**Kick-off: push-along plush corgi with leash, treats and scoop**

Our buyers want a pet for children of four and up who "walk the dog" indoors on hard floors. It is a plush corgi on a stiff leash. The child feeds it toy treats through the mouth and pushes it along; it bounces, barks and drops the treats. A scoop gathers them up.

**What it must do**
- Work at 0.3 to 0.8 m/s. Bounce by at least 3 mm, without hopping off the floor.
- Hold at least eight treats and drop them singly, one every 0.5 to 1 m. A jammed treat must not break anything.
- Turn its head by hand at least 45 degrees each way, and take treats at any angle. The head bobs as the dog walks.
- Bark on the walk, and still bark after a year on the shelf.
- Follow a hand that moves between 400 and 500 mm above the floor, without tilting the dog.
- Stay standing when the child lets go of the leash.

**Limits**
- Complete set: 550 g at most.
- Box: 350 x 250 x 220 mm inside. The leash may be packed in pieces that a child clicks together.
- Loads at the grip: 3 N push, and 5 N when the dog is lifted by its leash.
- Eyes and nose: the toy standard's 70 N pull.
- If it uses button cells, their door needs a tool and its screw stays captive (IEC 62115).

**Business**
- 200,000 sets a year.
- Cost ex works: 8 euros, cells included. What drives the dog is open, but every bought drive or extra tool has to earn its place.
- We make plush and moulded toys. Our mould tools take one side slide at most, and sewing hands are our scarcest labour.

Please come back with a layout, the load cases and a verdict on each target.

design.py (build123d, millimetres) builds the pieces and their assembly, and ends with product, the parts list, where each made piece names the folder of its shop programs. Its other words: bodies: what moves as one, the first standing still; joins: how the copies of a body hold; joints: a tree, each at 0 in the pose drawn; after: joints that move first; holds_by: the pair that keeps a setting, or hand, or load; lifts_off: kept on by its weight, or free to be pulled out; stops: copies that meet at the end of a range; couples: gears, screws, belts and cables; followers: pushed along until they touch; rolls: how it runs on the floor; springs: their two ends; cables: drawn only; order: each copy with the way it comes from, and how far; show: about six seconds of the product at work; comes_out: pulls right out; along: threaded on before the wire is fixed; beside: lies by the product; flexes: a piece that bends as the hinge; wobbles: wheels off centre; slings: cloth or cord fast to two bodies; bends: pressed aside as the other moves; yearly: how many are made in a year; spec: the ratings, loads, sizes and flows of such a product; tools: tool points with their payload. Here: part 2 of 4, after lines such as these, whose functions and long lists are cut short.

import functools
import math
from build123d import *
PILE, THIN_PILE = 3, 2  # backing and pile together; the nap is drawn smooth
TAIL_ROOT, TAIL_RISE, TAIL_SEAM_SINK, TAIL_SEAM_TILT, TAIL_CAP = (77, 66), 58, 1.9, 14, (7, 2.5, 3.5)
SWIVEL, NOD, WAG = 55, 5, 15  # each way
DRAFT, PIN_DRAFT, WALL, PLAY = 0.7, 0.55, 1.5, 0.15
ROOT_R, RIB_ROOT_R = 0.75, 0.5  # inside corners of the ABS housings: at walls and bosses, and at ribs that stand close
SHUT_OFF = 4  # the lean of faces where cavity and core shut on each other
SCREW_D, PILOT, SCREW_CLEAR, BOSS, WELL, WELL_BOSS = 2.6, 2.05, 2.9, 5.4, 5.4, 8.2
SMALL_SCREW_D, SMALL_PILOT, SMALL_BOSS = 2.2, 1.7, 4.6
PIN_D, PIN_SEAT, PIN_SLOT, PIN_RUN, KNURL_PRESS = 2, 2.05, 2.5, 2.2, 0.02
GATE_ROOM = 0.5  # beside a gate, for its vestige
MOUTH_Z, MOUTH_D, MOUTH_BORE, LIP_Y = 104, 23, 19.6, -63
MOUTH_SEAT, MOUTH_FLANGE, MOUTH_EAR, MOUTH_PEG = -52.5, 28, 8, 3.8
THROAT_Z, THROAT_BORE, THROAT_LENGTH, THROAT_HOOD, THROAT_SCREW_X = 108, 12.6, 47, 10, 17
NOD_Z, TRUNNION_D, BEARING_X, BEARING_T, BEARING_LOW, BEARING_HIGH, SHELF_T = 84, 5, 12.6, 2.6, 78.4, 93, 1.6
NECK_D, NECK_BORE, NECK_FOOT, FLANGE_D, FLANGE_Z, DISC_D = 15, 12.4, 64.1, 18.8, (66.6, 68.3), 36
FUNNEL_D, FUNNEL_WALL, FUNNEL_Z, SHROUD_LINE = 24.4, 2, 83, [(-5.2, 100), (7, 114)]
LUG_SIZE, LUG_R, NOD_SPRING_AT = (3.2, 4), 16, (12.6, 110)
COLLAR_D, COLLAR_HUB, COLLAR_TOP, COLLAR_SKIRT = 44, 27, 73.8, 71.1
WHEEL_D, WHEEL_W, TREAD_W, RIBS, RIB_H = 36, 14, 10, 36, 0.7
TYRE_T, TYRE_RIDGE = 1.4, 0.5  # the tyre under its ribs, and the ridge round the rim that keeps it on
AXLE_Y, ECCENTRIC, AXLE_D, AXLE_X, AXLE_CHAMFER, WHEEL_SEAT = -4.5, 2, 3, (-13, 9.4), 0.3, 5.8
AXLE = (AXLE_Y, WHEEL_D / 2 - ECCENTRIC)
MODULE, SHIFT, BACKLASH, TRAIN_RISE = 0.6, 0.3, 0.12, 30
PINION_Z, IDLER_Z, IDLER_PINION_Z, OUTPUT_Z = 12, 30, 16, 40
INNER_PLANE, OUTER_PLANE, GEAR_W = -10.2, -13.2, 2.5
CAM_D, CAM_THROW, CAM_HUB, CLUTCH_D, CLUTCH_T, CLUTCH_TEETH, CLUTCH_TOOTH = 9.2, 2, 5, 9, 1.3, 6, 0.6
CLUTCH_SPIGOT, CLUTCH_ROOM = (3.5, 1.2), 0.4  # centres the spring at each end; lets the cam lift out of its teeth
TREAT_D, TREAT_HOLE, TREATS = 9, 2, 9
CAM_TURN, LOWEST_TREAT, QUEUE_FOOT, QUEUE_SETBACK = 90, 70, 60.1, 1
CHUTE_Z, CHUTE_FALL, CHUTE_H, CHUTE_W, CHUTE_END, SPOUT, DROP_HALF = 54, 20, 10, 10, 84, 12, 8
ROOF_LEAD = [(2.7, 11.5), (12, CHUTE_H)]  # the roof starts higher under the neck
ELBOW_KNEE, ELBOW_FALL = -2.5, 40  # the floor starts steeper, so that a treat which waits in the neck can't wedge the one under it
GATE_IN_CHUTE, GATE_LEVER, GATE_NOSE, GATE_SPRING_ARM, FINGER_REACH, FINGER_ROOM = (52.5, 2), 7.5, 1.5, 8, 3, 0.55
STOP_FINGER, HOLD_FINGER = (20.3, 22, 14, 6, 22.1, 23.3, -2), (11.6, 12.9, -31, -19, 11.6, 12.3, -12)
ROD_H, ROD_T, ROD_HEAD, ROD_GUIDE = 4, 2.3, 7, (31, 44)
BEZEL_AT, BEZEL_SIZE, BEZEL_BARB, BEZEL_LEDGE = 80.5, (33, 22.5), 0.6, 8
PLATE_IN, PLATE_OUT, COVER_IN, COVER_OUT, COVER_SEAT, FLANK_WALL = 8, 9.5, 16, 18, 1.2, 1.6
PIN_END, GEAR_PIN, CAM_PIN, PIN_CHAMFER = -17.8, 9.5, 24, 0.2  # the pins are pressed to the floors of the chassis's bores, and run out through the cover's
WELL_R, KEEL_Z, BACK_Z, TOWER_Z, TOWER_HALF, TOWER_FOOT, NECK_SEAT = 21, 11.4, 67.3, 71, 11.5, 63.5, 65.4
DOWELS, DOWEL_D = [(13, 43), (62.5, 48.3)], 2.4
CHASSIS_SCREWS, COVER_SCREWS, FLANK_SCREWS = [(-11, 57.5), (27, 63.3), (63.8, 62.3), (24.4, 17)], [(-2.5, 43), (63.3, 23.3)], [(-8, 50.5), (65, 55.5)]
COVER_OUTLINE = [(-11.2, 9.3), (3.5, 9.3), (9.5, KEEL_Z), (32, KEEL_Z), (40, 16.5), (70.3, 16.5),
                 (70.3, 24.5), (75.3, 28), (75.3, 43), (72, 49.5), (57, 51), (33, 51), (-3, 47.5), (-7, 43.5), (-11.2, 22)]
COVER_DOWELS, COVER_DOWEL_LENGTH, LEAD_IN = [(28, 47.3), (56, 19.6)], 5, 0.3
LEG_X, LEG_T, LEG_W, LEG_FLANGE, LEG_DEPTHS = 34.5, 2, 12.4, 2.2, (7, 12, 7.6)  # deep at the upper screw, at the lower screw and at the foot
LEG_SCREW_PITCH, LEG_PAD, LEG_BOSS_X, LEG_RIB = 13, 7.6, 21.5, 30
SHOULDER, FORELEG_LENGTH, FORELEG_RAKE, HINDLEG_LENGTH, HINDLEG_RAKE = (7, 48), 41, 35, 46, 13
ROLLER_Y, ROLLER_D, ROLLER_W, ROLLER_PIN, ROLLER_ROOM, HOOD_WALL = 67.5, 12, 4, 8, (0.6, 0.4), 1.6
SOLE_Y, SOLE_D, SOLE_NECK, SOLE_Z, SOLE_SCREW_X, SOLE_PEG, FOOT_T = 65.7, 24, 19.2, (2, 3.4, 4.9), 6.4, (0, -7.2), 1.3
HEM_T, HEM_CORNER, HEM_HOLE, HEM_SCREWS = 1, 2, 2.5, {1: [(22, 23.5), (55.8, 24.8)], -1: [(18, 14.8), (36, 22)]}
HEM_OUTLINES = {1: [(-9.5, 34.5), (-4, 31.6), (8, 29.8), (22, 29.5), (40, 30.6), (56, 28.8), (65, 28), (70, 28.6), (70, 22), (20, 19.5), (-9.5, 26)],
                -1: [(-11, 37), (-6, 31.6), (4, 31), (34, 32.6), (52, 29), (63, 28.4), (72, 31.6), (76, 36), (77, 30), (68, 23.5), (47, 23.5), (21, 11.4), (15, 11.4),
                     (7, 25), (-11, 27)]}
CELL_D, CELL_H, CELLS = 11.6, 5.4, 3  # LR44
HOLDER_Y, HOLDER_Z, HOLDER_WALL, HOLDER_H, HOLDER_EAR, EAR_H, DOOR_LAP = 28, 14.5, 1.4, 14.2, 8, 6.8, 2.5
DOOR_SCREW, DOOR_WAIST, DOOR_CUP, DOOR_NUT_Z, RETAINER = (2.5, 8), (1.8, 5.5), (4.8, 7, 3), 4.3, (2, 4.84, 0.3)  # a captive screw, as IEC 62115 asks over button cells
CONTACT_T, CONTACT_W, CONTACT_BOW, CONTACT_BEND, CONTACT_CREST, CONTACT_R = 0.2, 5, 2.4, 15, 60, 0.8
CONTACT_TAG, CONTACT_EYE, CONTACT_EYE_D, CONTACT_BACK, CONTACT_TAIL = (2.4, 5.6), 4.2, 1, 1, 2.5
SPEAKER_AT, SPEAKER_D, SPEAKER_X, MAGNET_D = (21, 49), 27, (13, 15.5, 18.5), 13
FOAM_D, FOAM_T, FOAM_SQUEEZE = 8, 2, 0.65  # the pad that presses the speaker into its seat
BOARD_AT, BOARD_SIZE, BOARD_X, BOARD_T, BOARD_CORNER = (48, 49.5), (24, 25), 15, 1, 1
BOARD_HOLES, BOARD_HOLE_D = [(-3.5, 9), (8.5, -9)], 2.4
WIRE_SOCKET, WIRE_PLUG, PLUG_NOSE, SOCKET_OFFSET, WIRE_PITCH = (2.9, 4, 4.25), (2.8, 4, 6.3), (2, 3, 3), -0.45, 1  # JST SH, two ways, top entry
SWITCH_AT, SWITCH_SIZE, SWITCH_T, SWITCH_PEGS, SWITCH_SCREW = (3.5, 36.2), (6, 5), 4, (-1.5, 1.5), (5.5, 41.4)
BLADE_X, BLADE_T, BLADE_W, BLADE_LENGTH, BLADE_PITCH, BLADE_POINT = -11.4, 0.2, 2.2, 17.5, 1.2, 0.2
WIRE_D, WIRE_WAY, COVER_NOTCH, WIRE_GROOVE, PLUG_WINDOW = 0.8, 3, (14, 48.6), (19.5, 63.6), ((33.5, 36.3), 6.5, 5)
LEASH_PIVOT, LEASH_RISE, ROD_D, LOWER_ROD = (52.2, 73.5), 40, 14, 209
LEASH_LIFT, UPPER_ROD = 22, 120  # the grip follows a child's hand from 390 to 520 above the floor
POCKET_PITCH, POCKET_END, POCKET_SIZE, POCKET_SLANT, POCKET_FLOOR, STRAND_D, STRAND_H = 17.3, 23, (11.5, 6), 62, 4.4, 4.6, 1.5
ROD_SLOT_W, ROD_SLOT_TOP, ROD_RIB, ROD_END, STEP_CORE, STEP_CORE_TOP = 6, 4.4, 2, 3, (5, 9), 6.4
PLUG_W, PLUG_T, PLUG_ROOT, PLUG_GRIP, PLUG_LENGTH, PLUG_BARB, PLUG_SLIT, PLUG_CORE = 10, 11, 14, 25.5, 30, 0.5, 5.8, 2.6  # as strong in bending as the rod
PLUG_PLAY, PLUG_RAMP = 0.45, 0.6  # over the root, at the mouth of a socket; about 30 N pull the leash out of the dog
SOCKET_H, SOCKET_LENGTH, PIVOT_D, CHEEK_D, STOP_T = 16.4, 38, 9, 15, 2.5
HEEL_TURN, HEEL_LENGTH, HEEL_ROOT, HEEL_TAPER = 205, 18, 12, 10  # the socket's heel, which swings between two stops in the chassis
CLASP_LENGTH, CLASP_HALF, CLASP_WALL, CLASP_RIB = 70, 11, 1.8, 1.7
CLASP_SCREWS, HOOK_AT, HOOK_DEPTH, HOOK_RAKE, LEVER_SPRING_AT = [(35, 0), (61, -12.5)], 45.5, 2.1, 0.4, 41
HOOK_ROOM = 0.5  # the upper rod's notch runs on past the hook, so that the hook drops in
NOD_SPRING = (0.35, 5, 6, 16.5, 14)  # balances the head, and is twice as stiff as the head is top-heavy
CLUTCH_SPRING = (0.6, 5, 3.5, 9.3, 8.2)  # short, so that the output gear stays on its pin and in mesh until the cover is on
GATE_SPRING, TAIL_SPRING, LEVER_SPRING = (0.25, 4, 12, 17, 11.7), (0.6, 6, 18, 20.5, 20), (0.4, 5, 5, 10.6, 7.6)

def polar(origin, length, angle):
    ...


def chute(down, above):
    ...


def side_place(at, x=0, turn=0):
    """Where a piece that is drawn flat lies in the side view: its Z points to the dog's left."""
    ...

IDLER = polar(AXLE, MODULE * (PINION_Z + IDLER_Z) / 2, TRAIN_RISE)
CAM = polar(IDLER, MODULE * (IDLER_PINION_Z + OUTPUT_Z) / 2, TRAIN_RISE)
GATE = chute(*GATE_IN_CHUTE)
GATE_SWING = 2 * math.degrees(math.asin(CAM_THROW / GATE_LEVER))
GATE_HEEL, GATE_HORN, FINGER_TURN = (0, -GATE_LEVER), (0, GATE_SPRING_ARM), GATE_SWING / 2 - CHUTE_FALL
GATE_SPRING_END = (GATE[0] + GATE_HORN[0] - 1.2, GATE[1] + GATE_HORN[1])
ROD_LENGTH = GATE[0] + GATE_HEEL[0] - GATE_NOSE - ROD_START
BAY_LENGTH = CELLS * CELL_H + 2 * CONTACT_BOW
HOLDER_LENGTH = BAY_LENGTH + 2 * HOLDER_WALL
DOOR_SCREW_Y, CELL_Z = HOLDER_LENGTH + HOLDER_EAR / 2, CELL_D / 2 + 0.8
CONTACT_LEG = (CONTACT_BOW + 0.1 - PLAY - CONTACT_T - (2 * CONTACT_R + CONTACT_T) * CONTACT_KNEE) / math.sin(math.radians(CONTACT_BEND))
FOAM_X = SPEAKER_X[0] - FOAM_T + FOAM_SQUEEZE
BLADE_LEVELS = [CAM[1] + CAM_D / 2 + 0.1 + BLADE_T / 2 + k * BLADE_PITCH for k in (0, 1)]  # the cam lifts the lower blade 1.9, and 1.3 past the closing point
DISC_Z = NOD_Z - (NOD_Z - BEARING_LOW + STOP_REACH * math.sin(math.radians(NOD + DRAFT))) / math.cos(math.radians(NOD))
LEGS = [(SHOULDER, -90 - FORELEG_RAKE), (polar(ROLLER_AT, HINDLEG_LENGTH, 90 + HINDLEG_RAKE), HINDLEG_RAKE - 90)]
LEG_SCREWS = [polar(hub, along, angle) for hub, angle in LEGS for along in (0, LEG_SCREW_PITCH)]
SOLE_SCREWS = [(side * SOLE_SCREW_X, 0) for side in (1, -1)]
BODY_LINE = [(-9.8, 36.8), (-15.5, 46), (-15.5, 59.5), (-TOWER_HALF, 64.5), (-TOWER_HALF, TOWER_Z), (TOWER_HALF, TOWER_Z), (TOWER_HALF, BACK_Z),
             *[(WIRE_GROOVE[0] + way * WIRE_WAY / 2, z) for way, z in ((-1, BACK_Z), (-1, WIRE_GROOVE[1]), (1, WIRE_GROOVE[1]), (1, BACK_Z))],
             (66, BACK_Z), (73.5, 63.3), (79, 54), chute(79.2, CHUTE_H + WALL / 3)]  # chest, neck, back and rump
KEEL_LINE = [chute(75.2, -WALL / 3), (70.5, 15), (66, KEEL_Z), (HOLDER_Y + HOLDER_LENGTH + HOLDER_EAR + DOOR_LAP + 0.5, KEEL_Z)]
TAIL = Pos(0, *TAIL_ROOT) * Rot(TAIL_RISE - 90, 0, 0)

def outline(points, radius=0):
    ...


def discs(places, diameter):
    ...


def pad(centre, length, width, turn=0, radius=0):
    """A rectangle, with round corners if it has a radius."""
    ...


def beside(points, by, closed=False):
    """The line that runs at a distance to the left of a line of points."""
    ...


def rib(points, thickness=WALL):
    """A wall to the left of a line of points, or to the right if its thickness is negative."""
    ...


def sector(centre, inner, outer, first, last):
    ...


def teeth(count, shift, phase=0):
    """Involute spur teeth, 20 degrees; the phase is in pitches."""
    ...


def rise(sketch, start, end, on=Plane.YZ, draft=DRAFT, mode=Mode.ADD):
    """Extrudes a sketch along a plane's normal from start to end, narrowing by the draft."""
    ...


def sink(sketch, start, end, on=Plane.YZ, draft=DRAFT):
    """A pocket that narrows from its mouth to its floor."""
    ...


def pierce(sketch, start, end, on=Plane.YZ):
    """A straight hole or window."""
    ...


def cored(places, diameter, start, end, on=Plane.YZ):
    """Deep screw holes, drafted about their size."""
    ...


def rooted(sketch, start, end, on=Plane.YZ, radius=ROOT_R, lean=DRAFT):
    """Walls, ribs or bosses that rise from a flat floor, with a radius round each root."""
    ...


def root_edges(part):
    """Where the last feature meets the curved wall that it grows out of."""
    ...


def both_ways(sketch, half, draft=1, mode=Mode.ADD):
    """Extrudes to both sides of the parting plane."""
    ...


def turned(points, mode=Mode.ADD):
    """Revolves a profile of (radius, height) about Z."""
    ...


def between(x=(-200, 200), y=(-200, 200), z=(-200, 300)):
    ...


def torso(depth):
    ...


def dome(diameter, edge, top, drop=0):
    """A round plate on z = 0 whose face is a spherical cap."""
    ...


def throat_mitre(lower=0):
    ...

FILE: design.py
def make_throat():
    """The tube that leads treats from the mouth to the neck. Z runs down it, its flange stands upright, and its roof runs on over the funnel."""
    flange, end = Plane(Rot(CHUTE_FALL, 0, 0)), THROAT_LENGTH + THROAT_HOOD
    drop = (THROAT_Z - MOUTH_Z) * math.cos(math.radians(CHUTE_FALL))
    with BuildPart() as part:
        rise(discs([(0, drop)], MOUTH_FLANGE - 1.5), -12, 12, Plane.XY, 0)
        rise(pad((0, 0), 2 * THROAT_SCREW_X + MOUTH_EAR, MOUTH_EAR, 0, MOUTH_EAR / 2 - 0.1), -12, 12, Plane.XY, 0)
        add(flange.location * between(z=(0, WALL)), mode=Mode.INTERSECT)
        rise(discs([(0, 0)], THROAT_BORE + 4.2), -4, end, Plane.XY)
        add(flange.location * between(z=(-20, 0)), mode=Mode.SUBTRACT)
        sink(discs([(0, 0)], THROAT_BORE + 1.2), -4, end + 1, Plane.XY, PIN_DRAFT)
        pierce(throat_mitre(), -12, 12)
        pierce(discs([(side * THROAT_SCREW_X, -0.25) for side in (1, -1)], SMALL_SCREW_D + 0.7), -12, 12, Plane.XY)
    return part.part


def make_neck_post():
    """Its funnel rises as a shroud round the end of the throat, so that no treat gets loose in the head."""
    neck, funnel, disc, under = NECK_D / 2, FUNNEL_D / 2, DISC_D / 2, COLLAR_TOP + 0.2
    (front, _), (_, top), (seat, spring_z) = *SHROUD_LINE, NOD_SPRING_AT
    with BuildPart() as part:
        turned([(0, NECK_FOOT - 0.3), (neck, NECK_FOOT), (neck, FLANGE_Z[0] - 0.03),
                (FLANGE_D / 2, FLANGE_Z[0] + 0.03), (FLANGE_D / 2, FLANGE_Z[1] - 0.06), (neck, FLANGE_Z[1]),
                (neck, under - WALL), (FLANGE_D / 2, under - WALL + 0.06), (FLANGE_D / 2, under),  # centres the collar
                (COLLAR_HUB / 2 - 0.5, under + 0.07), (COLLAR_HUB / 2, under + 0.55), (disc, under + 0.65),  # bears on the collar's hub, and clears its rim
                (disc, DISC_Z), (neck + 1, DISC_Z + 0.25), (funnel, FUNNEL_Z - 1), (funnel, top + 1), (0, top + 1)])
        with BuildPart(mode=Mode.INTERSECT):
            for side in (1, -1):
                rise(outline([(-DISC_D, NECK_FOOT - 2), (-DISC_D, FUNNEL_Z), (front, FUNNEL_Z), *SHROUD_LINE, (DISC_D, top), (DISC_D, NECK_FOOT - 2)]), 0, side * DISC_D)
        for side in (1, -1):
            rise(discs([(0, NOD_Z)], TRUNNION_D + 1.5), side * (neck + 1), side * (BEARING_X - 0.25))
            rise(discs([(0, NOD_Z)], TRUNNION_D), side * (BEARING_X - 0.25), side * (BEARING_X + BEARING_T + 0.6))
            sink(discs([(0, NOD_Z)], 2), side * (BEARING_X + BEARING_T + 0.6), side * (funnel - 0.6))
            rise(pad((0, side * LUG_R), *LUG_SIZE, 90), under + 1, under - WALL, Plane.XY, 0)  # runs in a slot of the collar
        rise(discs([(0, spring_z)], NOD_SPRING[1] + 0.6), 1 - funnel, -seat, Plane.XZ, 0)
        rise(discs([(0, spring_z)], NOD_SPRING[1] - 1.4), -seat, -seat - 2.5, Plane.XZ, 5)
        turned(neck_bore(), Mode.SUBTRACT)
    return part.part


def neck_bore():
    mouth, top = FUNNEL_D / 2 - FUNNEL_WALL, SHROUD_LINE[1][1] + 20
    return [(0, NECK_FOOT - 1), (NECK_BORE / 2, NECK_FOOT - 1), (NECK_BORE / 2 + 0.15, DISC_Z - 0.5), (mouth - 0.1, FUNNEL_Z - 0.6), (mouth + 0.45, top), (0, top)]


def make_collar():
    """Its hub bears the neck when the head is pushed over, and its two slots end the swivel."""
    hole, rim, web, slot = FLANGE_D / 2 + 0.3, COLLAR_D / 2, COLLAR_TOP - WALL, LUG_SIZE[0] + 0.6
    hub = COLLAR_HUB / 2
    with BuildPart() as part:
        turned([(hole + 0.05, TOWER_Z), (hub - 0.05, TOWER_Z), (hub, web), (rim - WALL, web),
                (rim - WALL + 0.1, COLLAR_SKIRT), (rim - 0.1, COLLAR_SKIRT), (rim, web), (rim - 0.5, COLLAR_TOP), (hole, COLLAR_TOP)])
        for way in (1, -1):  # two keys straddle the top of the chassis
            rise(pad((0, way * (TOWER_HALF + 1.1)), 13, 2), web, TOWER_Z - 1.4, Plane.XY)
        for turn in (90, 270):
            pierce(sector((0, 0), LUG_R - slot / 2, LUG_R + slot / 2, turn - SWIVEL, turn + SWIVEL), web, COLLAR_TOP, Plane.XY)
            for end in (turn - SWIVEL, turn + SWIVEL):
                pierce(pad(polar((0, 0), LUG_R, end), slot + 0.2, LUG_SIZE[1], end), web, COLLAR_TOP, Plane.XY)
    return part.part


# ---------------------------------------------------------------- Wheel and gear train
def tyre_seat():
    """The profile of the rim under the tyre; it draws to both sides of its ridge."""
    seat, edge = WHEEL_D / 2 - RIB_H - TYRE_T, TREAD_W / 2
    half = [(seat + TYRE_RIDGE, 0), (seat + TYRE_RIDGE - 0.02, 0.9), (seat, 1.2), (seat - 0.05, edge), (0, edge)]
    return [*[(r, -z) for r, z in half[:0:-1]], *half]


def make_tyre():
    """Soft, and drawn as it sits stretched on the rim; it is moulded 5% smaller."""
    root = WHEEL_D / 2 - RIB_H
    with BuildSketch() as tread:
        Circle(root)
        with PolarLocations(root, RIBS):
            Trapezoid(2.3, 2 * RIB_H, 65, rotation=-90)
    with BuildPart() as part:
        for side in (1, -1):
            rise(tread.sketch, 0, side * TREAD_W / 2, Plane.XY)
        turned(tyre_seat(), Mode.SUBTRACT)
    return part.part


def make_wheel():
    """Its hub is off centre, so that the dog bounces once in each turn."""
    root, hub = WHEEL_D / 2 - RIB_H - TYRE_T, [(0, -ECCENTRIC)]
    with BuildPart() as part:
        turned(tyre_seat())
        for side in (1, -1):
            rise(discs([(0, 0)], 2 * root - 0.8), side * TREAD_W / 2, side * WHEEL_W / 2, Plane.XY, 6)
            sink(discs([(0, 0)], 2 * root - 3.8), side * WHEEL_W / 2, side * 0.9, Plane.XY, 1)
            fillet(part.edges(Select.LAST).filter_by(GeomType.CIRCLE).sort_by_distance((0, 0, 0))[0], ROOT_R)
            rooted(discs(hub, 7), side * 0.9, side * (PLATE_IN - 0.3), Plane.XY)
            sink(discs(hub, AXLE_D + 0.3), side * PLATE_IN, side * WHEEL_SEAT / 2, Plane.XY)
        pierce(discs(hub, AXLE_D - KNURL_PRESS), -PLATE_IN, PLATE_IN, Plane.XY)
    return part.part


def make_axle():
    with BuildPart() as part:  # its knurls, 0.2 over size under wheel and pinion, are drawn plain
        rise(discs([(0, 0)], AXLE_D), *AXLE_X, Plane.XY, 0)
        chamfer(part.edges().filter_by(GeomType.CIRCLE), AXLE_CHAMFER)
    return part.part


def make_pinion():
    with BuildPart() as part:
        rise(teeth(PINION_Z, SHIFT), INNER_PLANE + 0.4, INNER_PLANE - GEAR_W, Plane.XY, 0)
        pierce(discs([(0, 0)], AXLE_D - KNURL_PRESS), 0, -COVER_OUT, Plane.XY)
    return part.part


def make_idler_gear():
    with BuildPart() as part:
        rise(teeth(IDLER_Z, -SHIFT, 0.5), INNER_PLANE, INNER_PLANE - GEAR_W, Plane.XY, 0)
        rise(teeth(IDLER_PINION_Z, SHIFT), INNER_PLANE - GEAR_W, OUTER_PLANE - GEAR_W, Plane.XY, 0)
        rise(discs([(0, 0)], 4.5), OUTER_PLANE - GEAR_W, 0.1 - COVER_IN, Plane.XY, 0)  # thrust face
        pierce(discs([(0, 0)], PIN_RUN), 0, -COVER_OUT, Plane.XY)
    return part.part


def clutch_teeth(turn, mode):
    """Radial V teeth on the clutch face: they ride over when a treat jams."""
    face = INNER_PLANE - GEAR_W - CLUTCH_T
    vee = outline([(-CLUTCH_TOOTH, face), (CLUTCH_TOOTH, face), (0, face - CLUTCH_TOOTH)])
    more = 0.15 * (mode == Mode.SUBTRACT)
    for k in range(CLUTCH_TEETH):
        rise(vee, 2 - more, CLUTCH_D / 2 - 0.2 + more, Plane(Rot(0, 0, turn + 360 * k / CLUTCH_TEETH) * Plane.YZ.location), 0, mode)


def make_output_gear():
    with BuildPart() as part:
        rise(teeth(OUTPUT_Z, -SHIFT, 0.5), OUTER_PLANE, OUTER_PLANE - GEAR_W, Plane.XY, 0)
        rise(discs([(0, 0)], 4.5), OUTER_PLANE - GEAR_W, -COVER_IN, Plane.XY, 0)  # thrust face
        pierce(discs([(0, 0)], CLUTCH_D + 2 * GATE_ROOM), OUTER_PLANE, INNER_PLANE - GEAR_W - CLUTCH_T, Plane.XY)  # the cam's gate turns free in here
        clutch_teeth(CAM_TURN - TRAIN_RISE, Mode.SUBTRACT)
        pierce(discs([(0, 0)], PIN_RUN), 0, -COVER_OUT, Plane.XY)
    return part.part


def make_cam():
    back = INNER_PLANE - GEAR_W
    with BuildPart() as part:
        rise(discs([(-CAM_THROW, 0)], CAM_D), INNER_PLANE, back, Plane.XY, 0)
        rise(discs([(0, 0)], CAM_HUB), INNER_PLANE, -CLUTCH_SPRING[4], Plane.XY, 0)
        rise(discs([(0, 0)], CLUTCH_SPIGOT[0]), -CLUTCH_SPRING[4], CLUTCH_SPIGOT[1] - CLUTCH_SPRING[4], Plane.XY, 0)
        rise(discs([(0, 0)], CLUTCH_D), back, back - CLUTCH_T, Plane.XY, 0)
        clutch_teeth(0, Mode.ADD)
        pierce(discs([(0, 0)], PIN_RUN), 0, -COVER_OUT, Plane.XY)
    return part.part


def make_pushrod():
    half = [(0, ROD_HEAD / 2), (1.5, ROD_HEAD / 2), (2.2, ROD_H / 2), (ROD_LENGTH - 1.5, ROD_H / 2), (ROD_LENGTH, 0.9)]
    with BuildPart() as part:
        rise(outline([*half, *[(x, -y) for x, y in half[::-1]]]), -PLATE_OUT - PLAY, -PLATE_OUT - PLAY - ROD_T, Plane.XY, 0)
    return part.part


def finger(sizes):
    inner, outer, heel, knee, tip_inner, tip_outer, tip = sizes
    at = lambda radius, angle: polar((0, 0), radius, angle + FINGER_TURN)
    with BuildSketch() as sketch:
        with BuildLine():
            for radius, tip_radius in ((inner, tip_inner), (outer, tip_outer)):
                ThreePointArc(at(radius, heel), at(radius, knee), at(tip_radius, tip))
            Line(at(inner, heel), at(outer, heel))
            Line(at(tip_inner, tip), at(tip_outer, tip))
        make_face()
    return sketch.sketch


def finger_slot(sizes):
    inner, outer, heel, _, _, tip_outer, tip = sizes
    more = math.degrees(FINGER_ROOM / inner)
    return sector(GATE, inner - FINGER_ROOM, max(outer, tip_outer) + FINGER_ROOM, min(heel, tip) - CHUTE_FALL - more, max(heel, tip) - CHUTE_FALL + GATE_SWING + more)


def make_gate():
    """A rocker with two fingers: one frees the lowest treat while the other holds the queue."""
    back, origin = INNER_PLANE - GEAR_W, (0, 0)
    tip = lambda radius, angle: polar(origin, radius, angle + FINGER_TURN)
    with BuildPart() as part:
        rise(discs([origin], 5.6), INNER_PLANE, back, Plane.XY, 0)
        rise(pad(origin, 2, 2 * GATE_LEVER), INNER_PLANE, back, Plane.XY, 0)
        rise(discs([GATE_HEEL], 2 * GATE_NOSE), INNER_PLANE, back, Plane.XY, 0)
        rise(outline([tip(2, -60), tip(HOLD_FINGER[0] - 0.3, HOLD_FINGER[2] - 3), tip(HOLD_FINGER[1] + 0.6, HOLD_FINGER[2] - 2), tip(HOLD_FINGER[1] + 1.5, HOLD_FINGER[6]),
                      tip(STOP_FINGER[5] + 0.3, STOP_FINGER[6] - 1), tip(STOP_FINGER[1] + 0.4, STOP_FINGER[2] + 1), tip(2, 80)]), INNER_PLANE, back, Plane.XY, 0)
        rise(discs([origin], 4.6), back, -COVER_IN + 0.2, Plane.XY, 0)
        for end in (INNER_PLANE, back - 2.2):  # the spring's pad
            rise(pad(GATE_HORN, 2.4, 4.4), back, end, Plane.XY, 0)
        rise(discs([(GATE_HORN[1], back)], GATE_SPRING[1] - 1.2), GATE_HORN[0] - 1.2, GATE_HORN[0] - 3, Plane.YZ, 10)
        for sizes in (STOP_FINGER, HOLD_FINGER):
            rise(finger(sizes), INNER_PLANE, FINGER_REACH, Plane.XY, PIN_DRAFT)
        pierce(discs([origin], PIN_RUN), 0, -COVER_OUT, Plane.XY)
    return part.part


def make_treat():
    with BuildPart() as part:  # a round bead with an airway
        Sphere(TREAT_D / 2)
        pierce(discs([(0, 0)], TREAT_HOLE), -TREAT_D, TREAT_D, Plane.XY)
    return part.part


# ---------------------------------------------------------------- Chassis
def tower_cheek(room=0):
    return pad((0, (TOWER_FOOT + TOWER_Z) / 2), 2 * (TOWER_HALF + room), TOWER_Z - TOWER_FOOT + 2 * room)


def heel_flank(centre, turn, way, length=HEEL_LENGTH):
    """One side of the socket's heel, from the pivot outward."""
    root = polar(centre, HEEL_ROOT / 2, turn + way * 90)
    return [root, polar(root, length, turn - way * HEEL_TAPER)]


def leash_stop(way):
    """The face that the heel meets at one end of its swing, down into the chute's roof."""
    turn = LEASH_RISE + HEEL_TURN + LEASH_LIFT * (way > 0)
    root, tip = (Vector(at) for at in heel_flank(LEASH_PIVOT, turn, way, 1))
    up = Vector(polar((0, 0), 1, 90 - CHUTE_FALL))
    return heel_flank(LEASH_PIVOT, turn, way, (root - Vector(chute(0, CHUTE_H + WALL / 2))).dot(up) / (root - tip).dot(up))


def chassis_half(side):
    """What both halves have: the plate, the chute, the wheel well, the neck's bearing, the leash's pivot and stops, and the seats of holder and tail."""
    inner, outer = side * PLATE_IN, side * PLATE_OUT
    knee = chute(ELBOW_KNEE, 0)
    floor_start, rail_start = (-DROP_HALF, knee[1] + (DROP_HALF + knee[0]) * math.tan(math.radians(ELBOW_FALL))), -DROP_HALF - 2.6
    tail_seat, tail_half = polar(TAIL_ROOT, -TAIL_SPRING[4] / 2, TAIL_RISE), TAIL_SPRING[1] / 2
    (y, z), cheek = LEASH_PIVOT, CHEEK_D / 2
    spout = pad(chute(CHUTE_END - SPOUT / 2, CHUTE_H / 2), SPOUT, CHUTE_H + 2 * WALL, -CHUTE_FALL)
    plate = outline([*BODY_LINE, *KEEL_LINE[:-1], *COVER_OUTLINE[2::-1], COVER_OUTLINE[-1]]) + spout
    with BuildPart() as part:
        for line in (BODY_LINE, KEEL_LINE, [(HOLDER_Y + DOOR_LAP, KEEL_Z), (AXLE_Y + WELL_R, KEEL_Z)]):
            rooted(rib(line, -WALL), inner, 0)
        rooted(sector(AXLE, WELL_R, WELL_R + WALL, -11, 104), inner, 0)
        rooted(rib([(-DROP_HALF, NECK_SEAT - 0.5), floor_start, knee, chute(CHUTE_END, 0)], -WALL), inner, 0)
        rooted(rib([*(chute(*at) for at in ROOF_LEAD), chute(CHUTE_END, CHUTE_H)]), inner, 0)
        rooted(pad(chute((rail_start + CHUTE_END) / 2, TREAT_D / 2), CHUTE_END - rail_start, WALL, -CHUTE_FALL), inner, side * CHUTE_W / 2)  # guide rail
        rise(plate, inner, 0, mode=Mode.INTERSECT)  # the walls' outsides are flush with the plate's edge
        rise(plate, inner, outer, draft=0)
        rise(discs([LEASH_PIVOT], CHEEK_D) + outline([(y - cheek, z), (y - cheek - 1.5, BACK_Z - 1), (y + cheek + 1.5, BACK_Z - 1), (y + cheek, z)]), inner, outer, draft=0)
        sink(outline([*heel_flank(LEASH_PIVOT, LEASH_RISE + HEEL_TURN, -1), *heel_flank(LEASH_PIVOT, LEASH_RISE + HEEL_TURN + LEASH_LIFT, 1)[::-1]]), 0, inner)
        with BuildPart():
            for way in (1, -1):
                rooted(rib(leash_stop(way), way * STOP_T), inner, 0, lean=PIN_DRAFT)
            add(between(z=(0, BACK_Z - WALL / 2)), mode=Mode.INTERSECT)
        sink(discs([LEASH_PIVOT], SOCKET_H + 0.8), 0, inner)
        rooted(discs([LEASH_PIVOT], PIVOT_D), inner, 0)
        rise(pad((0, NECK_SEAT - 0.7), 2 * TOWER_HALF - 0.6, 1.4), inner, 0)
        rise(rib([(TOWER_HALF - 0.2, NECK_SEAT - 1.2), (TOWER_HALF - 0.2, BACK_Z)], 1.3), inner, 0)
        rise(pad((0, FLANGE_Z[1] + 1), 2 * TOWER_HALF - 0.6, 2), inner, 0)  # the friction ring presses the neck's flange up against this
        rise(tower_cheek(), outer, side * TOWER_HALF, draft=0)
        rooted(pad((HOLDER_Y + DOOR_SCREW_Y, HOLDER_Z + EAR_H + 0.9), 4, 1.4), inner, side * 1.6, radius=RIB_ROOT_R)  # keeps the door's nut in its pocket
        for level, way in ((CHUTE_H + WALL, 1), (-WALL, -1)):  # barbs for the outlet ring
            catch = BEZEL_AT + WALL + 0.1
            rise(outline([chute(catch, level - way), chute(catch, level + way * BEZEL_BARB), chute(CHUTE_END, level), chute(CHUTE_END, level - way)]), inner, 0)
        corners = [polar(tail_seat, way * (tail_half - 0.4), TAIL_RISE + 90) for way in (1, -1)]
        rise(rib([polar(corners[0], 6.5, TAIL_RISE), *corners, polar(corners[1], 4, TAIL_RISE)], -WALL - 0.4), inner, 0)  # the halves grip the end coils of the tail's spring
        rise(pad(polar(tail_seat, 2.4, TAIL_RISE), 5.6, WALL, TAIL_RISE), inner, side * (tail_half - 0.4))
        rooted(discs(CHASSIS_SCREWS[1:] + COVER_SCREWS + FLANK_SCREWS, BOSS), inner, 0)
        rooted(pad(polar(CHASSIS_SCREWS[0], 0.5, 180), BOSS + 0.8, BOSS), inner, 0, radius=RIB_ROOT_R)  # joins the chest to the chute
        rise(pad(polar(CHASSIS_SCREWS[2], 2, 90), BOSS - 1.4, BOSS - 1), inner, 0)  # ties the boss to the back
        pierce(discs([(0, 0)], NECK_D + 2 * PLAY), NECK_FOOT - 0.2, TOWER_Z, Plane.XY)
        pierce(pad((0, (NECK_SEAT + FLANGE_Z[1]) / 2), 11.2, FLANGE_Z[1] - NECK_SEAT), inner, side * (FLANGE_D / 2 + 0.4))  # room for the neck's flange
        pierce(discs([(0, 0)], TAIL_SPRING[1] - 0.05), -TAIL_SPRING[4] / 2, 0, Plane(TAIL))
        pierce(pad((HOLDER_Y + HOLDER_LENGTH / 2, HOLDER_Z + HOLDER_WALL / 2), 12.2, HOLDER_WALL + 0.1), inner, outer)
        pierce(discs([AXLE], AXLE_D + 0.3), inner, outer)  # passes the pinion's knurl
        cored(FLANK_SCREWS, PILOT, outer, side * WALL)
    return part.part


def board_screws():
    return [(BOARD_AT[0] + y, BOARD_AT[1] + z) for y, z in BOARD_HOLES]

def make_left_chassis():
    with BuildPart() as part:
        add(chassis_half(1))
        rooted(discs([CAM], CLUTCH_SPRING[1] + 0.6), PLATE_IN, 0)
        rise(discs([CAM], CLUTCH_SPIGOT[0]), 0, -CLUTCH_SPIGOT[1], draft=0)
        rooted(discs(DOWELS, DOWEL_D + 1.2), PLATE_IN, 0)
        rise(discs(DOWELS, DOWEL_D), 0, -DOWEL_D)
        rooted(discs(board_screws(), SMALL_BOSS), PLATE_OUT, BOARD_X)
        rise(discs([SPEAKER_AT], FOAM_D + 0.4), PLATE_OUT, FOAM_X)
        rooted(discs(HEM_SCREWS[1], SMALL_BOSS + 0.4), PLATE_IN, 2)
        cored(board_screws(), SMALL_PILOT, BOARD_X, PLATE_OUT - 0.55)
        cored([*CHASSIS_SCREWS, *COVER_SCREWS, LEASH_PIVOT], PILOT, 0, PLATE_IN)
        cored(HEM_SCREWS[1], SMALL_PILOT, PLATE_OUT, PLATE_OUT - 6.3)
        pierce(discs([CAM], PIN_RUN), -CLUTCH_SPIGOT[1], 0.5)
        pierce(discs([CAM], PIN_D - KNURL_PRESS), 0, PIN_END + CAM_PIN)
        for sizes in (STOP_FINGER, HOLD_FINGER):
            sink(finger_slot(sizes), 0, FINGER_REACH + 0.5)
        pierce(pad(*PLUG_WINDOW, 0, 1), PLATE_IN, PLATE_OUT)  # the plug of the cells' leads passes here
    return part.part


def switch_pegs():
    return [(SWITCH_AT[0] + y, SWITCH_AT[1]) for y in SWITCH_PEGS]


def make_right_chassis():
    seat, z, half = GATE_SPRING_END[0] - GATE_SPRING[4], GATE_SPRING_END[1], GATE_SPRING[1] / 2 + 0.15
    with BuildPart() as part:
        add(chassis_half(-1))
        rooted(discs(DOWELS, BOSS), -PLATE_IN, 0)
        rise(discs([IDLER, GATE], 4.6), -PLATE_OUT, INNER_PLANE + 0.2)
        rise(discs([IDLER, GATE], 4.6), -PLATE_IN, 0.4 - PLATE_IN)
        for way in (1, -1):  # the pushrod's guides
            rise(pad((sum(ROD_GUIDE) / 2, CAM[1] + way * (ROD_H / 2 + 0.1 + 0.6)), ROD_GUIDE[1] - ROD_GUIDE[0], 1.2), -PLATE_OUT, INNER_PLANE - GEAR_W + 0.2)
        rise(rib([(seat + 2.5, z - half), (seat, z - half), (seat, z + half), (seat + 2.5, z + half)], 1.2), -PLATE_OUT, -COVER_IN + 0.2)
        rise(discs([polar(CAM, 9.5, angle) for angle in (40, -50)], 2), -PLATE_OUT, OUTER_PLANE + 0.15)  # hold the output gear out when the clutch slips
        rise(discs(switch_pegs(), 1.5), -PLATE_OUT, -PLATE_OUT - 2.5)
        rooted(discs([SWITCH_SCREW], SMALL_BOSS + 0.2), -PLATE_IN, -2.5)
        rise(discs(COVER_DOWELS, DOWEL_D), -PLATE_OUT, 1.5 - PLATE_OUT - COVER_DOWEL_LENGTH)
        rise(discs(COVER_DOWELS, DOWEL_D - 0.1), 1.5 - PLATE_OUT - COVER_DOWEL_LENGTH, -PLATE_OUT - COVER_DOWEL_LENGTH, draft=20)
        for sizes in (STOP_FINGER, HOLD_FINGER):
            sink(finger_slot(sizes), 0, -PLATE_OUT)
        cored(CHASSIS_SCREWS + COVER_SCREWS, SCREW_CLEAR, 0, -PLATE_OUT)
        sink(discs([LEASH_PIVOT], WELL), -PLATE_OUT, -CLASP_WALL)
        pierce(discs([LEASH_PIVOT], SCREW_CLEAR), 0, -PLATE_OUT)
        cored([SWITCH_SCREW], SMALL_PILOT, -PLATE_OUT, 5.8 - PLATE_OUT)
        pierce(discs([IDLER, GATE], PIN_D - KNURL_PRESS), INNER_PLANE, PIN_END + GEAR_PIN)
        pierce(discs([CAM], CAM_HUB + 0.6), -PLATE_IN, -PLATE_OUT)
        pierce(discs([CAM], CAM_D + 2 * CAM_THROW + 0.6), -PLATE_OUT, CLUTCH_ROOM - PLATE_OUT)
        sink(discs(DOWELS, DOWEL_D + 0.2), 0, -PLATE_IN + 1)
    return part.part


def pin_seats(more=0):
    """A round hole for the idler's pin, and for the other two pins slots that point at it, so that all go in whatever the mouldings shrink."""
    with BuildSketch() as sketch:
        add(discs([IDLER], PIN_SEAT + more))
        for y, z in (CAM, GATE):
            with Locations((y, z)):
                SlotOverall(PIN_SLOT + more, PIN_SEAT + more, math.degrees(math.atan2(z - IDLER[1], y - IDLER[0])))
    return sketch.sketch


def make_gear_cover():
    """Two tapered dowels lead it onto the chassis before its holes reach the pins, which then locate it."""
    with BuildPart() as part:
        rise(outline(COVER_OUTLINE, 1.5), -COVER_IN, -COVER_OUT, draft=0)
        rise(outline(COVER_OUTLINE, 1.5), -COVER_IN, -PLATE_OUT)
        sink(outline(beside(COVER_OUTLINE, 1.2, True)), -PLATE_OUT, -COVER_IN)
        rise(discs(COVER_SCREWS, WELL_BOSS - 0.2), -COVER_IN, -PLATE_OUT)
        rise(discs(COVER_DOWELS, BOSS), -COVER_IN, -PLATE_OUT)
        rise(discs(HEM_SCREWS[-1], SMALL_BOSS + 0.4), -COVER_IN, -PLATE_OUT - 1)
        rise(pad((ROD_GUIDE[1] - 3, CAM[1]), 6, WALL), -COVER_IN, -PLATE_OUT - ROD_T - 2 * PLAY)  # keeps the pushrod in its guides
        sink(discs(COVER_SCREWS, WELL), -COVER_OUT, -PLATE_OUT - COVER_SEAT)
        pierce(discs(COVER_SCREWS, SCREW_CLEAR), -PLATE_OUT, -COVER_OUT)
        sink(discs(COVER_DOWELS, DOWEL_D + 2 * PLAY), -PLATE_OUT, -COVER_IN)
        cored(HEM_SCREWS[-1], SMALL_PILOT, -COVER_OUT, -PLATE_OUT - 2.2)
        pierce(pin_seats(), -COVER_IN, -COVER_OUT)
        sink(pin_seats(2 * LEAD_IN), -COVER_IN, -COVER_IN - LEAD_IN, draft=45)
        sink(pad(COVER_NOTCH, WIRE_WAY, 4), -PLATE_OUT, -PLATE_OUT - 2)  # the switch's leads are laid in here
    return part.part


def body_shell(side):
    """A domed side of the body, with wells for its screws and a hollow pad with two screws for each leg."""
    middles, seat = [(polar(hub, LEG_SCREW_PITCH / 2, angle), angle) for hub, angle in LEGS], LEG_X - LEG_T / 2
    root = LEG_PAD + 2 * (seat - TOWER_HALF) * math.tan(math.radians(DRAFT))
    pockets = [pad(middle, LEG_SCREW_PITCH - BOSS - 0.6, LEG_PAD - 3.4, angle, 1).face() for middle, angle in middles]
    with BuildPart() as part:
        add(torso(PILE))
        add(between(x=sorted((side * PLATE_OUT, side * 100))), mode=Mode.INTERSECT)
        add(torso(PILE + FLANK_WALL), mode=Mode.SUBTRACT)
        with BuildPart():
            rise(discs(FLANK_SCREWS, WELL_BOSS + 0.4), side * 32, side * PLATE_OUT)
            add(torso(PILE + FLANK_WALL / 2), mode=Mode.INTERSECT)
        fillet(root_edges(part), ROOT_R)
        with BuildPart():
            for middle, angle in middles:  # a rib behind each leg
                rise(pad(middle, LEG_RIB, 1.6, angle), side * 32, side * (LEG_BOSS_X + 0.5))
            add(torso(PILE + FLANK_WALL / 2), mode=Mode.INTERSECT)
        fillet(root_edges(part), RIB_ROOT_R)
        with BuildPart():
            rise(discs(LEG_SCREWS, BOSS + 0.2), side * 32, side * LEG_BOSS_X)
            for k in range(4 * (side > 0)):  # stepped ribs round the speaker
                rise(pad(polar(SPEAKER_AT, SPEAKER_D / 2 + 0.4, 45 + 90 * k), 5, 1.6, 45 + 90 * k), 32, SPEAKER_X[1] + 0.5)
            if side > 0:
                pierce(discs([SPEAKER_AT], SPEAKER_D + 0.2), SPEAKER_X[1], SPEAKER_X[2])
            add(torso(PILE + FLANK_WALL / 2), mode=Mode.INTERSECT)
        with BuildPart():
            for (middle, angle), pocket in zip(middles, pockets):
                rise(pad(middle, LEG_SCREW_PITCH + root, root, angle, root / 2 - 0.2), side * TOWER_HALF, side * seat)
                sink(pocket, side * seat, side * TOWER_HALF)
            add(torso(PILE + FLANK_WALL / 3), mode=Mode.SUBTRACT)
        fillet([edge for edge in root_edges(part) if not any(pocket.is_inside(tuple(edge.center())[1:]) for pocket in pockets)], ROOT_R)
        sink(discs(FLANK_SCREWS, WELL + 0.5), side * 32, side * (PLATE_OUT + WALL))
        pierce(discs(FLANK_SCREWS, SCREW_CLEAR), side * PLATE_OUT, side * 12)
        pierce(tower_cheek(0.3), side * PLATE_OUT, side * (TOWER_HALF + 0.3))
        cored(LEG_SCREWS, PILOT, side * seat, side * (LEG_BOSS_X + 1.3))
    return part.part


def make_left_body_shell():
    with BuildPart() as part:
        add(body_shell(1))
        pierce(discs([SPEAKER_AT, *[polar(SPEAKER_AT, 5.5, 60 * k) for k in range(6)]], 2.6), SPEAKER_X[2], 34)  # sound holes
    return part.part


def cover_notch(more=0):
    """Where the right shell makes way for the gear cover, at the notch's floor; its edges lean outward from there to the rim."""
    return outline(beside(COVER_OUTLINE, -0.25 - more, True))


def make_right_body_shell():
    with BuildPart() as part:
        add(body_shell(-1))
        sink(cover_notch(), -COVER_OUT - 0.2, -PLATE_OUT, draft=-SHUT_OFF)
    return part.part


def make_outlet_ring():
    window = (2 * PLATE_OUT + 0.3, CHUTE_H + 2 * (WALL + BEZEL_BARB) + 0.3)
    with BuildPart() as part:
        rise(pad((0, 0), *BEZEL_SIZE, 0, 6), 0, WALL, Plane.XY, 0)
        rise(pad((0, 0), window[0] + 2.8, window[1] + 2.8, 0, 1.5), WALL, CHUTE_END - BEZEL_AT, Plane.XY, 2)
        pierce(pad((0, 0), *window), 0, CHUTE_END - BEZEL_AT, Plane.XY)
        for way in (1, -1):  # ledges that snap behind the barbs of the chute
            rise(pad((0, way * (CHUTE_H / 2 + WALL + 0.55)), BEZEL_LEDGE, 1), 0, WALL, Plane.XY, 0)
    return part.part


def leg_beam(length):
    """An I-beam along X from its upper screw. It is deepest at the lower screw, and its flanges straddle the pad of the body shell."""
    (top, knee, foot), middle = (depth / 2 for depth in LEG_DEPTHS), (length / 2, 0)
    depths = [(-4.2, LEG_T / 2 + 0.5), (0, top), (LEG_SCREW_PITCH - 1, knee), (LEG_SCREW_PITCH + 7, knee), (length - 3, foot), (length + LEG_W, foot)]
    with BuildPart() as part:
        both_ways(pad(middle, length + LEG_W, LEG_W, 0, LEG_W / 2 - 0.1), knee + 1, DRAFT)
        for side in (1, -1):
            sink(pad((length / 2 - 2, 0), length + LEG_W + 4 - 2 * LEG_FLANGE, LEG_W - 2 * LEG_FLANGE + 0.15, 0, 3.8), side * (knee + 1), side * LEG_T / 2, Plane.XY)
        rise(outline([*depths, *[(s, -half) for s, half in depths[::-1]]]), -LEG_W, LEG_W, Plane.XZ, 0, Mode.INTERSECT)
        pierce(discs([(0, 0), (LEG_SCREW_PITCH, 0)], SCREW_CLEAR), -LEG_T, LEG_T, Plane.XY)
    return part.part


def make_foreleg_core():
    return leg_beam(FORELEG_LENGTH)


def roller_window():
    return pad((0, ROLLER_Y - SOLE_Y), ROLLER_W + 2 * ROLLER_ROOM[1], ROLLER_D + 2 * ROLLER_ROOM[0])


def make_hindleg_core():
    """Its foot is a hood that keeps the fibre off the roller, on a flange that the paw's hem is clamped to. The origin lies on the floor under the sole."""
    (hip, angle), axis, under = LEGS[1], (ROLLER_Y - SOLE_Y, ROLLER_D / 2), SOLE_Z[2]
    well, rim, boss = ROLLER_D / 2 + ROLLER_ROOM[0], SOLE_D / 2 + 0.5, ROLLER_D - under - 0.5
    with BuildPart() as part:
        rise(discs([(0, 0)], 2 * rim), under, under + 2 * FOOT_T, Plane.XY, 0)
        rise(outline([(-rim, under), (rim, under), (rim, under + FOOT_T), (0, under + FOOT_T + 0.3), (-rim, under + FOOT_T)]), -rim, rim, Plane.XZ, 0, Mode.INTERSECT)
        for side in (1, -1):
            rise(sector(axis, 1, well + HOOD_WALL, 0, 180), 0, side * (ROLLER_W / 2 + ROLLER_ROOM[1] + HOOD_WALL))
            rise(sector(axis, 0.5, 2.6, 0, 180), 0, side * (ROLLER_PIN / 2 + HOOD_WALL))
            rise(pad((0, ROLLER_D - boss / 2), SMALL_BOSS, boss), 0, side * (SOLE_SCREW_X + SMALL_BOSS / 2))
        add(side_place((hip[0] - SOLE_Y, hip[1]), 0, angle) * leg_beam(HINDLEG_LENGTH - LEG_W / 2))
        with BuildPart(mode=Mode.SUBTRACT):
            rise(discs([axis], 2 * well) + pad((axis[0], axis[1] / 2), 2 * well, axis[1]), -ROLLER_W, ROLLER_W, draft=0)
            rise(pad((0, axis[0]), ROLLER_W + 2 * ROLLER_ROOM[1], 3 * well), under, 2 * ROLLER_D, Plane.XY, mode=Mode.INTERSECT)
        pierce(pad((0, axis[0]), ROLLER_PIN + 0.6, PIN_D + 0.1), under, axis[1] + PIN_D / 2, Plane.XY)  # the pin's slot
        pierce(discs([SOLE_PEG], PIN_RUN), under, under + FOOT_T - 0.2, Plane.XY)
        cored(SOLE_SCREWS, SMALL_PILOT, under, ROLLER_D - 1, Plane.XY)
    return part.part


def make_sole_plate():
    """Clamps the hem of the paw's hole to the foot of the core, and keeps the roller's pin in its slot."""
    low, hem, top = SOLE_Z
    with BuildPart() as part:
        turned([(0, low), (SOLE_D / 2 - 0.6, low), (SOLE_D / 2, low + 0.6), (SOLE_D / 2, hem), (SOLE_NECK / 2, hem), (SOLE_NECK / 2 - 0.05, top), (0, top)])
        rise(discs([SOLE_PEG], PIN_D), top, top + FOOT_T - 0.4, Plane.XY, 5)
        pierce(roller_window(), low, top, Plane.XY)
        pierce(discs(SOLE_SCREWS, SMALL_BOSS), low, top - 1, Plane.XY)
        pierce(discs(SOLE_SCREWS, SMALL_SCREW_D + 0.2), low, top, Plane.XY)
    return part.part


def make_roller():
    with BuildPart() as part:
        half = [(PIN_RUN / 2, ROLLER_W / 2), (2.3, ROLLER_W / 2), (2.5, 0.9), (ROLLER_D / 2 - 1.6, 0.9), (ROLLER_D / 2 - 1.4, ROLLER_W / 2 - 0.2), (ROLLER_D / 2 - 0.3, ROLLER_W / 2 - 0.2)]
        turned([*half, (ROLLER_D / 2, 0), *[(r, -z) for r, z in half[::-1]]])
    return part.part


def hem_plate(side):
    with BuildPart() as part:
        rise(outline(HEM_OUTLINES[side], HEM_CORNER), 0, HEM_T, Plane.XY, 0)
        pierce(discs(HEM_SCREWS[side], HEM_HOLE), 0, HEM_T, Plane.XY)
    return part.part


def make_left_hem_plate():
    return hem_plate(1)


def make_right_hem_plate():
    return hem_plate(-1)


# ---------------------------------------------------------------- Sound unit
def tag_slot(way, more=0):
    return pad((0, HOLDER_LENGTH / 2 + way * (BAY_LENGTH / 2 - 0.7)), CONTACT_TAG[0] + 0.2 + more, 1.1 + more)


def make_cell_holder():
    """Open downward; Y runs along the three LR44 cells."""
    middle, width = (0, HOLDER_LENGTH / 2), CELL_D + 0.7
    with BuildPart() as part:
        rise(pad(middle, 2 * PLATE_IN - 0.6, HOLDER_LENGTH), 0, HOLDER_H, Plane.XY)
        rise(pad(middle, 2 * PLATE_OUT - 0.2, 12), 0, HOLDER_WALL, Plane.XY, 0)  # lugs, caught in the chassis
        rise(pad((0, DOOR_SCREW_Y - 0.25), 9, HOLDER_EAR + 1.5), DOOR_CUP[2], EAR_H, Plane.XY)
        sink(pad(middle, width, BAY_LENGTH), 0, HOLDER_H - HOLDER_WALL, Plane.XY)
        for way in (1, -1):  # shoulders beside each contact stop the cells
            for side in (1, -1):
                rise(pad((side * 5.1, middle[1] + way * ((BAY_LENGTH - CONTACT_BOW) / 2 + 0.15)), 3.2, CONTACT_BOW + 0.2), HOLDER_H - HOLDER_WALL, 0.6, Plane.XY)
        pierce(outline([polar((0, DOOR_SCREW_Y), 4.95 / math.sqrt(3), 60 * k) for k in range(6)]), DOOR_NUT_Z, EAR_H, Plane.XY)  # ISO 4032 M2.5
        pierce(discs([(0, DOOR_SCREW_Y)], SCREW_CLEAR), 0, DOOR_NUT_Z, Plane.XY)
        for way in (1, -1):  # each contact's tag goes through the roof, and a bar behind it takes the leaf's thrust
            rise(pad((0, middle[1] + way * (BAY_LENGTH / 2 - PLAY - CONTACT_T - 0.75)), 6, 1.4), HOLDER_H, HOLDER_H + WALL, Plane.XY, 0)
            pierce(tag_slot(way), HOLDER_H - HOLDER_WALL - 0.5, HOLDER_H, Plane.XY)
    return part.part


def make_cell_door():
    """The cup holds the screw's retaining washer, and takes its thread when it is undone."""
    length, (bore, cup, high), screw = HOLDER_LENGTH + HOLDER_EAR, DOOR_CUP, [(0, DOOR_SCREW_Y)]
    with BuildPart() as part:
        rise(pad((0, length / 2), 2 * PLATE_IN - 0.6, length, 0, 1), 0, -WALL, Plane.XY, 0)
        chamfer(part.faces().sort_by(Axis.Z)[0].edges(), RIB_ROOT_R)  # clears the roots of the keel
        rise(pad((0, HOLDER_LENGTH / 2 - 1), 2, CELLS * CELL_H - 2), 0, CELL_Z - CELL_D / 2 - 0.1, Plane.XY)  # keeps the cells up in the bay
        rise(discs(screw, cup), 0, high, Plane.XY)
        pierce(discs(screw, bore), 0, high, Plane.XY)
        pierce(discs(screw, SCREW_CLEAR), 0, -WALL, Plane.XY)
    return part.part


def make_contact():
    """A bowed leaf as the cells press it: its shoulder lies at the origin, its solder tag toward -X, its bow toward +Z. Its tail leads the cells in."""
    with BuildPart() as part:
        with BuildSketch(Plane.XZ):
            with BuildLine() as face:
                Line((-CONTACT_TAG[1], 0), (CONTACT_BACK, 0))
                for radius, bend, length in ((CONTACT_R + CONTACT_T, CONTACT_BEND, CONTACT_LEG), (CONTACT_R, -CONTACT_CREST, CONTACT_TAIL)):
                    last = face.edges().sort_by(Axis.X)[-1]
                    knee = JernArc(last @ 1, last % 1, radius, bend)
                    Line(knee @ 1, knee @ 1 + (knee % 1) * length)
                offset(amount=CONTACT_T, side=Side.LEFT, kind=Kind.INTERSECTION)
            make_face()
        extrude(amount=CONTACT_W / 2, both=True)
        for way in (1, -1):
            pierce(pad((-CONTACT_TAG[1] / 2, way * (CONTACT_TAG[0] + CONTACT_W) / 2), CONTACT_TAG[1], CONTACT_W), -1, 1, Plane.XY)
        pierce(discs([(-CONTACT_EYE, 0)], CONTACT_EYE_D), -1, 1, Plane.XY)
    return part.part


def make_cell():
    with BuildPart() as part:  # LR44
        turned([(0, 0), (CELL_D / 2 - 0.3, 0), (CELL_D / 2, 0.3), (CELL_D / 2, CELL_H - 0.9), (CELL_D / 2 - 0.8, CELL_H - 0.5), (4.5, CELL_H), (0, CELL_H)])
    return part.part


def make_speaker():
    back, frame, front = SPEAKER_X
    with BuildPart() as part:
        turned([(0, back), (MAGNET_D / 2, back), (MAGNET_D / 2, frame), (SPEAKER_D / 2 - 2, frame), (SPEAKER_D / 2, frame + 1), (SPEAKER_D / 2, front),
                (SPEAKER_D / 2 - 1.6, front), (4, front - 1.5), (0, front - 0.8)])
    return part.part


def make_speaker_pad():
    with BuildPart() as part:
        rise(discs([(0, 0)], FOAM_D), 0, FOAM_T, Plane.XY, 0)
    return part.part


def make_board():
    with BuildPart() as part:
        rise(pad((0, 0), *BOARD_SIZE, 0, BOARD_CORNER), 0, BOARD_T, Plane.XY, 0)
        pierce(discs(BOARD_HOLES, BOARD_HOLE_D), 0, BOARD_T, Plane.XY)
    return part.part


def make_wire_socket(ways):
    with BuildPart() as part:  # JST BM02B-SRSS-TB or BM03B-SRSS-TB; its pins are left off
        rise(pad((SOCKET_OFFSET, 0), *for_ways(WIRE_SOCKET, ways)), 0, WIRE_SOCKET[2], Plane.XY, 0)
        pierce(plug_nose(ways), WIRE_SOCKET[2] - PLUG_NOSE[2] - 0.1, WIRE_SOCKET[2], Plane.XY)
    return part.part


def for_ways(sizes, ways):
    """Depth and width of a two-way housing, widened by a pitch for each further way."""
    return sizes[0], sizes[1] + (ways - 2) * WIRE_PITCH


def plug_nose(ways, tight=0):
    """Two cut corners key it."""
    (x, y), key = ((size + tight) / 2 for size in for_ways(PLUG_NOSE, ways)), 0.5
    return Pos(SOCKET_OFFSET, 0) * outline([(-x, -y), (x - key, -y), (x, key - y), (x, y - key), (x - key, y), (-x, y)])


def make_wire_plug(ways):
    with BuildPart() as part:  # JST SHR-02V-S or SHR-03V-S, held by friction
        rise(pad((SOCKET_OFFSET, 0), *for_ways(WIRE_PLUG, ways)), WIRE_SOCKET[2], WIRE_PLUG[2], Plane.XY, 0)
        rise(plug_nose(ways, 0.02), WIRE_SOCKET[2], WIRE_SOCKET[2] - PLUG_NOSE[2], Plane.XY, 0)
    return part.part


def make_switch_base():
    with BuildPart() as part:
        rise(pad(SWITCH_AT, *SWITCH_SIZE), -PLATE_OUT, -PLATE_OUT - SWITCH_T, draft=0)
        rise(pad(polar(SWITCH_SCREW, 1.5, -90), SMALL_BOSS, SMALL_BOSS + 3, 0, 2), -PLATE_OUT, -PLATE_OUT - WALL, draft=0)  # its screw clamps this lug to the chassis
        pierce(discs(switch_pegs(), 1.6), -PLATE_OUT, -COVER_IN)
        pierce(discs([SWITCH_SCREW], SMALL_SCREW_D + 0.2), -PLATE_OUT, -COVER_IN)
        for z in BLADE_LEVELS:  # solder tags
            rise(pad((SWITCH_AT[0] - SWITCH_SIZE[0] / 2 - 1, z), 2, BLADE_T), BLADE_X + BLADE_W / 2, BLADE_X - BLADE_W / 2, draft=0)
    return part.part


def make_switch_blade():
    """One of two leaves that face each other with their contact points, 0.6 apart."""
    with BuildPart() as part:
        both_ways(pad((0, BLADE_LENGTH / 2), BLADE_W, BLADE_LENGTH), BLADE_T / 2, 0)
        rise(discs([(0, BLADE_LENGTH - 3)], 1.4), BLADE_T / 2, BLADE_T / 2 + BLADE_POINT, Plane.XY, 0)
    return part.part


# ---------------------------------------------------------------- Leash and scoop
def plug(start, way, barbed=True, ramp=0):
    """The rod with four flats: a cored root, and on it two barbed prongs (a ramp lets a hand pull them out again) or a notch for the clasp's hook."""
    w, notch, floor = PLUG_W / 2, CLASP_LENGTH - HOOK_AT, HOOK_DEPTH + 0.1 - PLUG_W / 2
    catch = notch + 1.7 + HOOK_ROOM
    placed = lambda points: outline([(start + way * s, n) for s, n in points])
    mirrored = lambda points: placed([*points, *[(s, -n) for s, n in points[::-1]]])
    with BuildPart() as part:
        if barbed:
            both_ways(mirrored([(-1, w), (PLUG_ROOT, w), (PLUG_GRIP + 0.1 - ramp / 2, w - 0.3), (PLUG_GRIP + 0.1 + ramp / 2, w + PLUG_BARB), (PLUG_GRIP + 1.3, w + PLUG_BARB),
                                (PLUG_LENGTH, w - 0.7), (PLUG_LENGTH, PLUG_SLIT / 2), (PLUG_ROOT + 1.8, PLUG_SLIT / 2), (PLUG_ROOT + 0.2, 1.2)]), PLUG_T / 2, PIN_DRAFT)
            for side in (1, -1):  # the prongs thin with the socket's draft, and to a lead-in
                pierce(placed([(s, side * t / 2) for s, t in ((PLUG_ROOT, PLUG_T), (PLUG_LENGTH - 1.5, PLUG_T - 0.4), (PLUG_LENGTH + 0.5, PLUG_T - 2), (PLUG_LENGTH + 0.5, PLUG_T))]), -ROD_D, ROD_D, Plane.XZ)
        else:
            both_ways(placed([(-1, w), (PLUG_LENGTH - 1, w), (PLUG_LENGTH, w - 1), (PLUG_LENGTH, floor), (PLUG_LENGTH - 2.2, -w), (catch - HOOK_RAKE, -w),
                              (catch, floor), (notch - 2.2, floor), (notch - 2.2, -w), (-1, -w)]), PLUG_T / 2, PIN_DRAFT)
        rise(discs([(0, 0)], ROD_D - 0.2), start - 2 * way, start + way * (PLUG_LENGTH + 1), draft=0, mode=Mode.INTERSECT)
        for side in (1, -1):
            sink(mirrored([(0.6, PLUG_CORE / 2), ((PLUG_ROOT if barbed else PLUG_LENGTH) - 2.4, PLUG_CORE / 2)]), side * PLUG_T / 2, side * ROD_RIB / 2, Plane.XY, 1)
    return part.part


def pocket_places(length):
    return [length - POCKET_END - k * POCKET_PITCH for k in range(int((length - POCKET_END - 8) / POCKET_PITCH) + 1)]


def rod_slots(length):
    """The underside is cored between cross ribs."""
    count = round(length / 30)
    cell = (length - 2 * ROD_END + ROD_RIB) / count
    return [pad((ROD_END - ROD_RIB / 2 + (k + 0.5) * cell, 0), cell - ROD_RIB, ROD_SLOT_W, 0, 1) for k in range(count)]


def leash_rod(length):
    with BuildPart() as part:
        end = [(0, 0), (0, PLUG_T / 2), (0.45, ROD_D / 2 - 0.6), (1, ROD_D / 2)]  # coned, so that it draws
        revolve(outline([*end, *[(length - s, r) for s, r in end[::-1]]]), Axis.X)
        for side in (1, -1):
            for s in pocket_places(length):
                sink(pad((s, 0.5), *POCKET_SIZE, POCKET_SLANT, POCKET_SIZE[1] / 2 - 0.1), side * ROD_D / 2, side * POCKET_FLOOR, Plane.XY, 8)
            with Locations(*[Pos(s, 0.5, side * POCKET_FLOOR) * Rot(90 - side * 90, 0, 0) for s in pocket_places(length)]):  # the rope's core shows in each pocket
                add(dome(STRAND_D, 0.2, STRAND_H))
        for slot in rod_slots(length):
            sink(slot, ROD_D / 2, -ROD_SLOT_TOP, Plane.XZ, 1)
        add(plug(length, 1))
    return part.part


def step_core(more=0):
    length, width = STEP_CORE
    return pad((LOWER_ROD - ROD_END - length / 2, 0), length + more, width + more, 0, 1)


def make_lower_rod():
    with BuildPart() as part:
        add(leash_rod(LOWER_ROD))
        add(plug(0, -1, ramp=PLUG_RAMP))
        with BuildPart() as steps:  # the two steps under the clasp
            step = outline([(LOWER_ROD - 10, 2.6), (LOWER_ROD - 0.2, 0), (LOWER_ROD - 0.2, 8.8), (LOWER_ROD - 10, 8.8)], 1.8)
            for sketch, half in ((pad((LOWER_ROD - 13, 6.4), 10, 4.2, 0, 1.6), 5.5), (step, 8)):
                both_ways(sketch, half)
                levels = steps.faces().filter_by(Plane.XY).sort_by(Axis.Z)
                fillet(levels[0].edges() + levels[-1].edges(), 1)
            both_ways(discs([(LOWER_ROD - 5, 5)], 3.6), 8.7, 0)
        sink(rod_slots(LOWER_ROD)[-1], ROD_D / 2, -ROD_SLOT_TOP, Plane.XZ, 1)
        sink(step_core(), ROD_D / 2, -STEP_CORE_TOP, Plane.XZ, 1)
    return part.part


def make_upper_rod():
    with BuildPart() as part:
        add(leash_rod(UPPER_ROD))
        add(plug(0, -1, False))
    return part.part
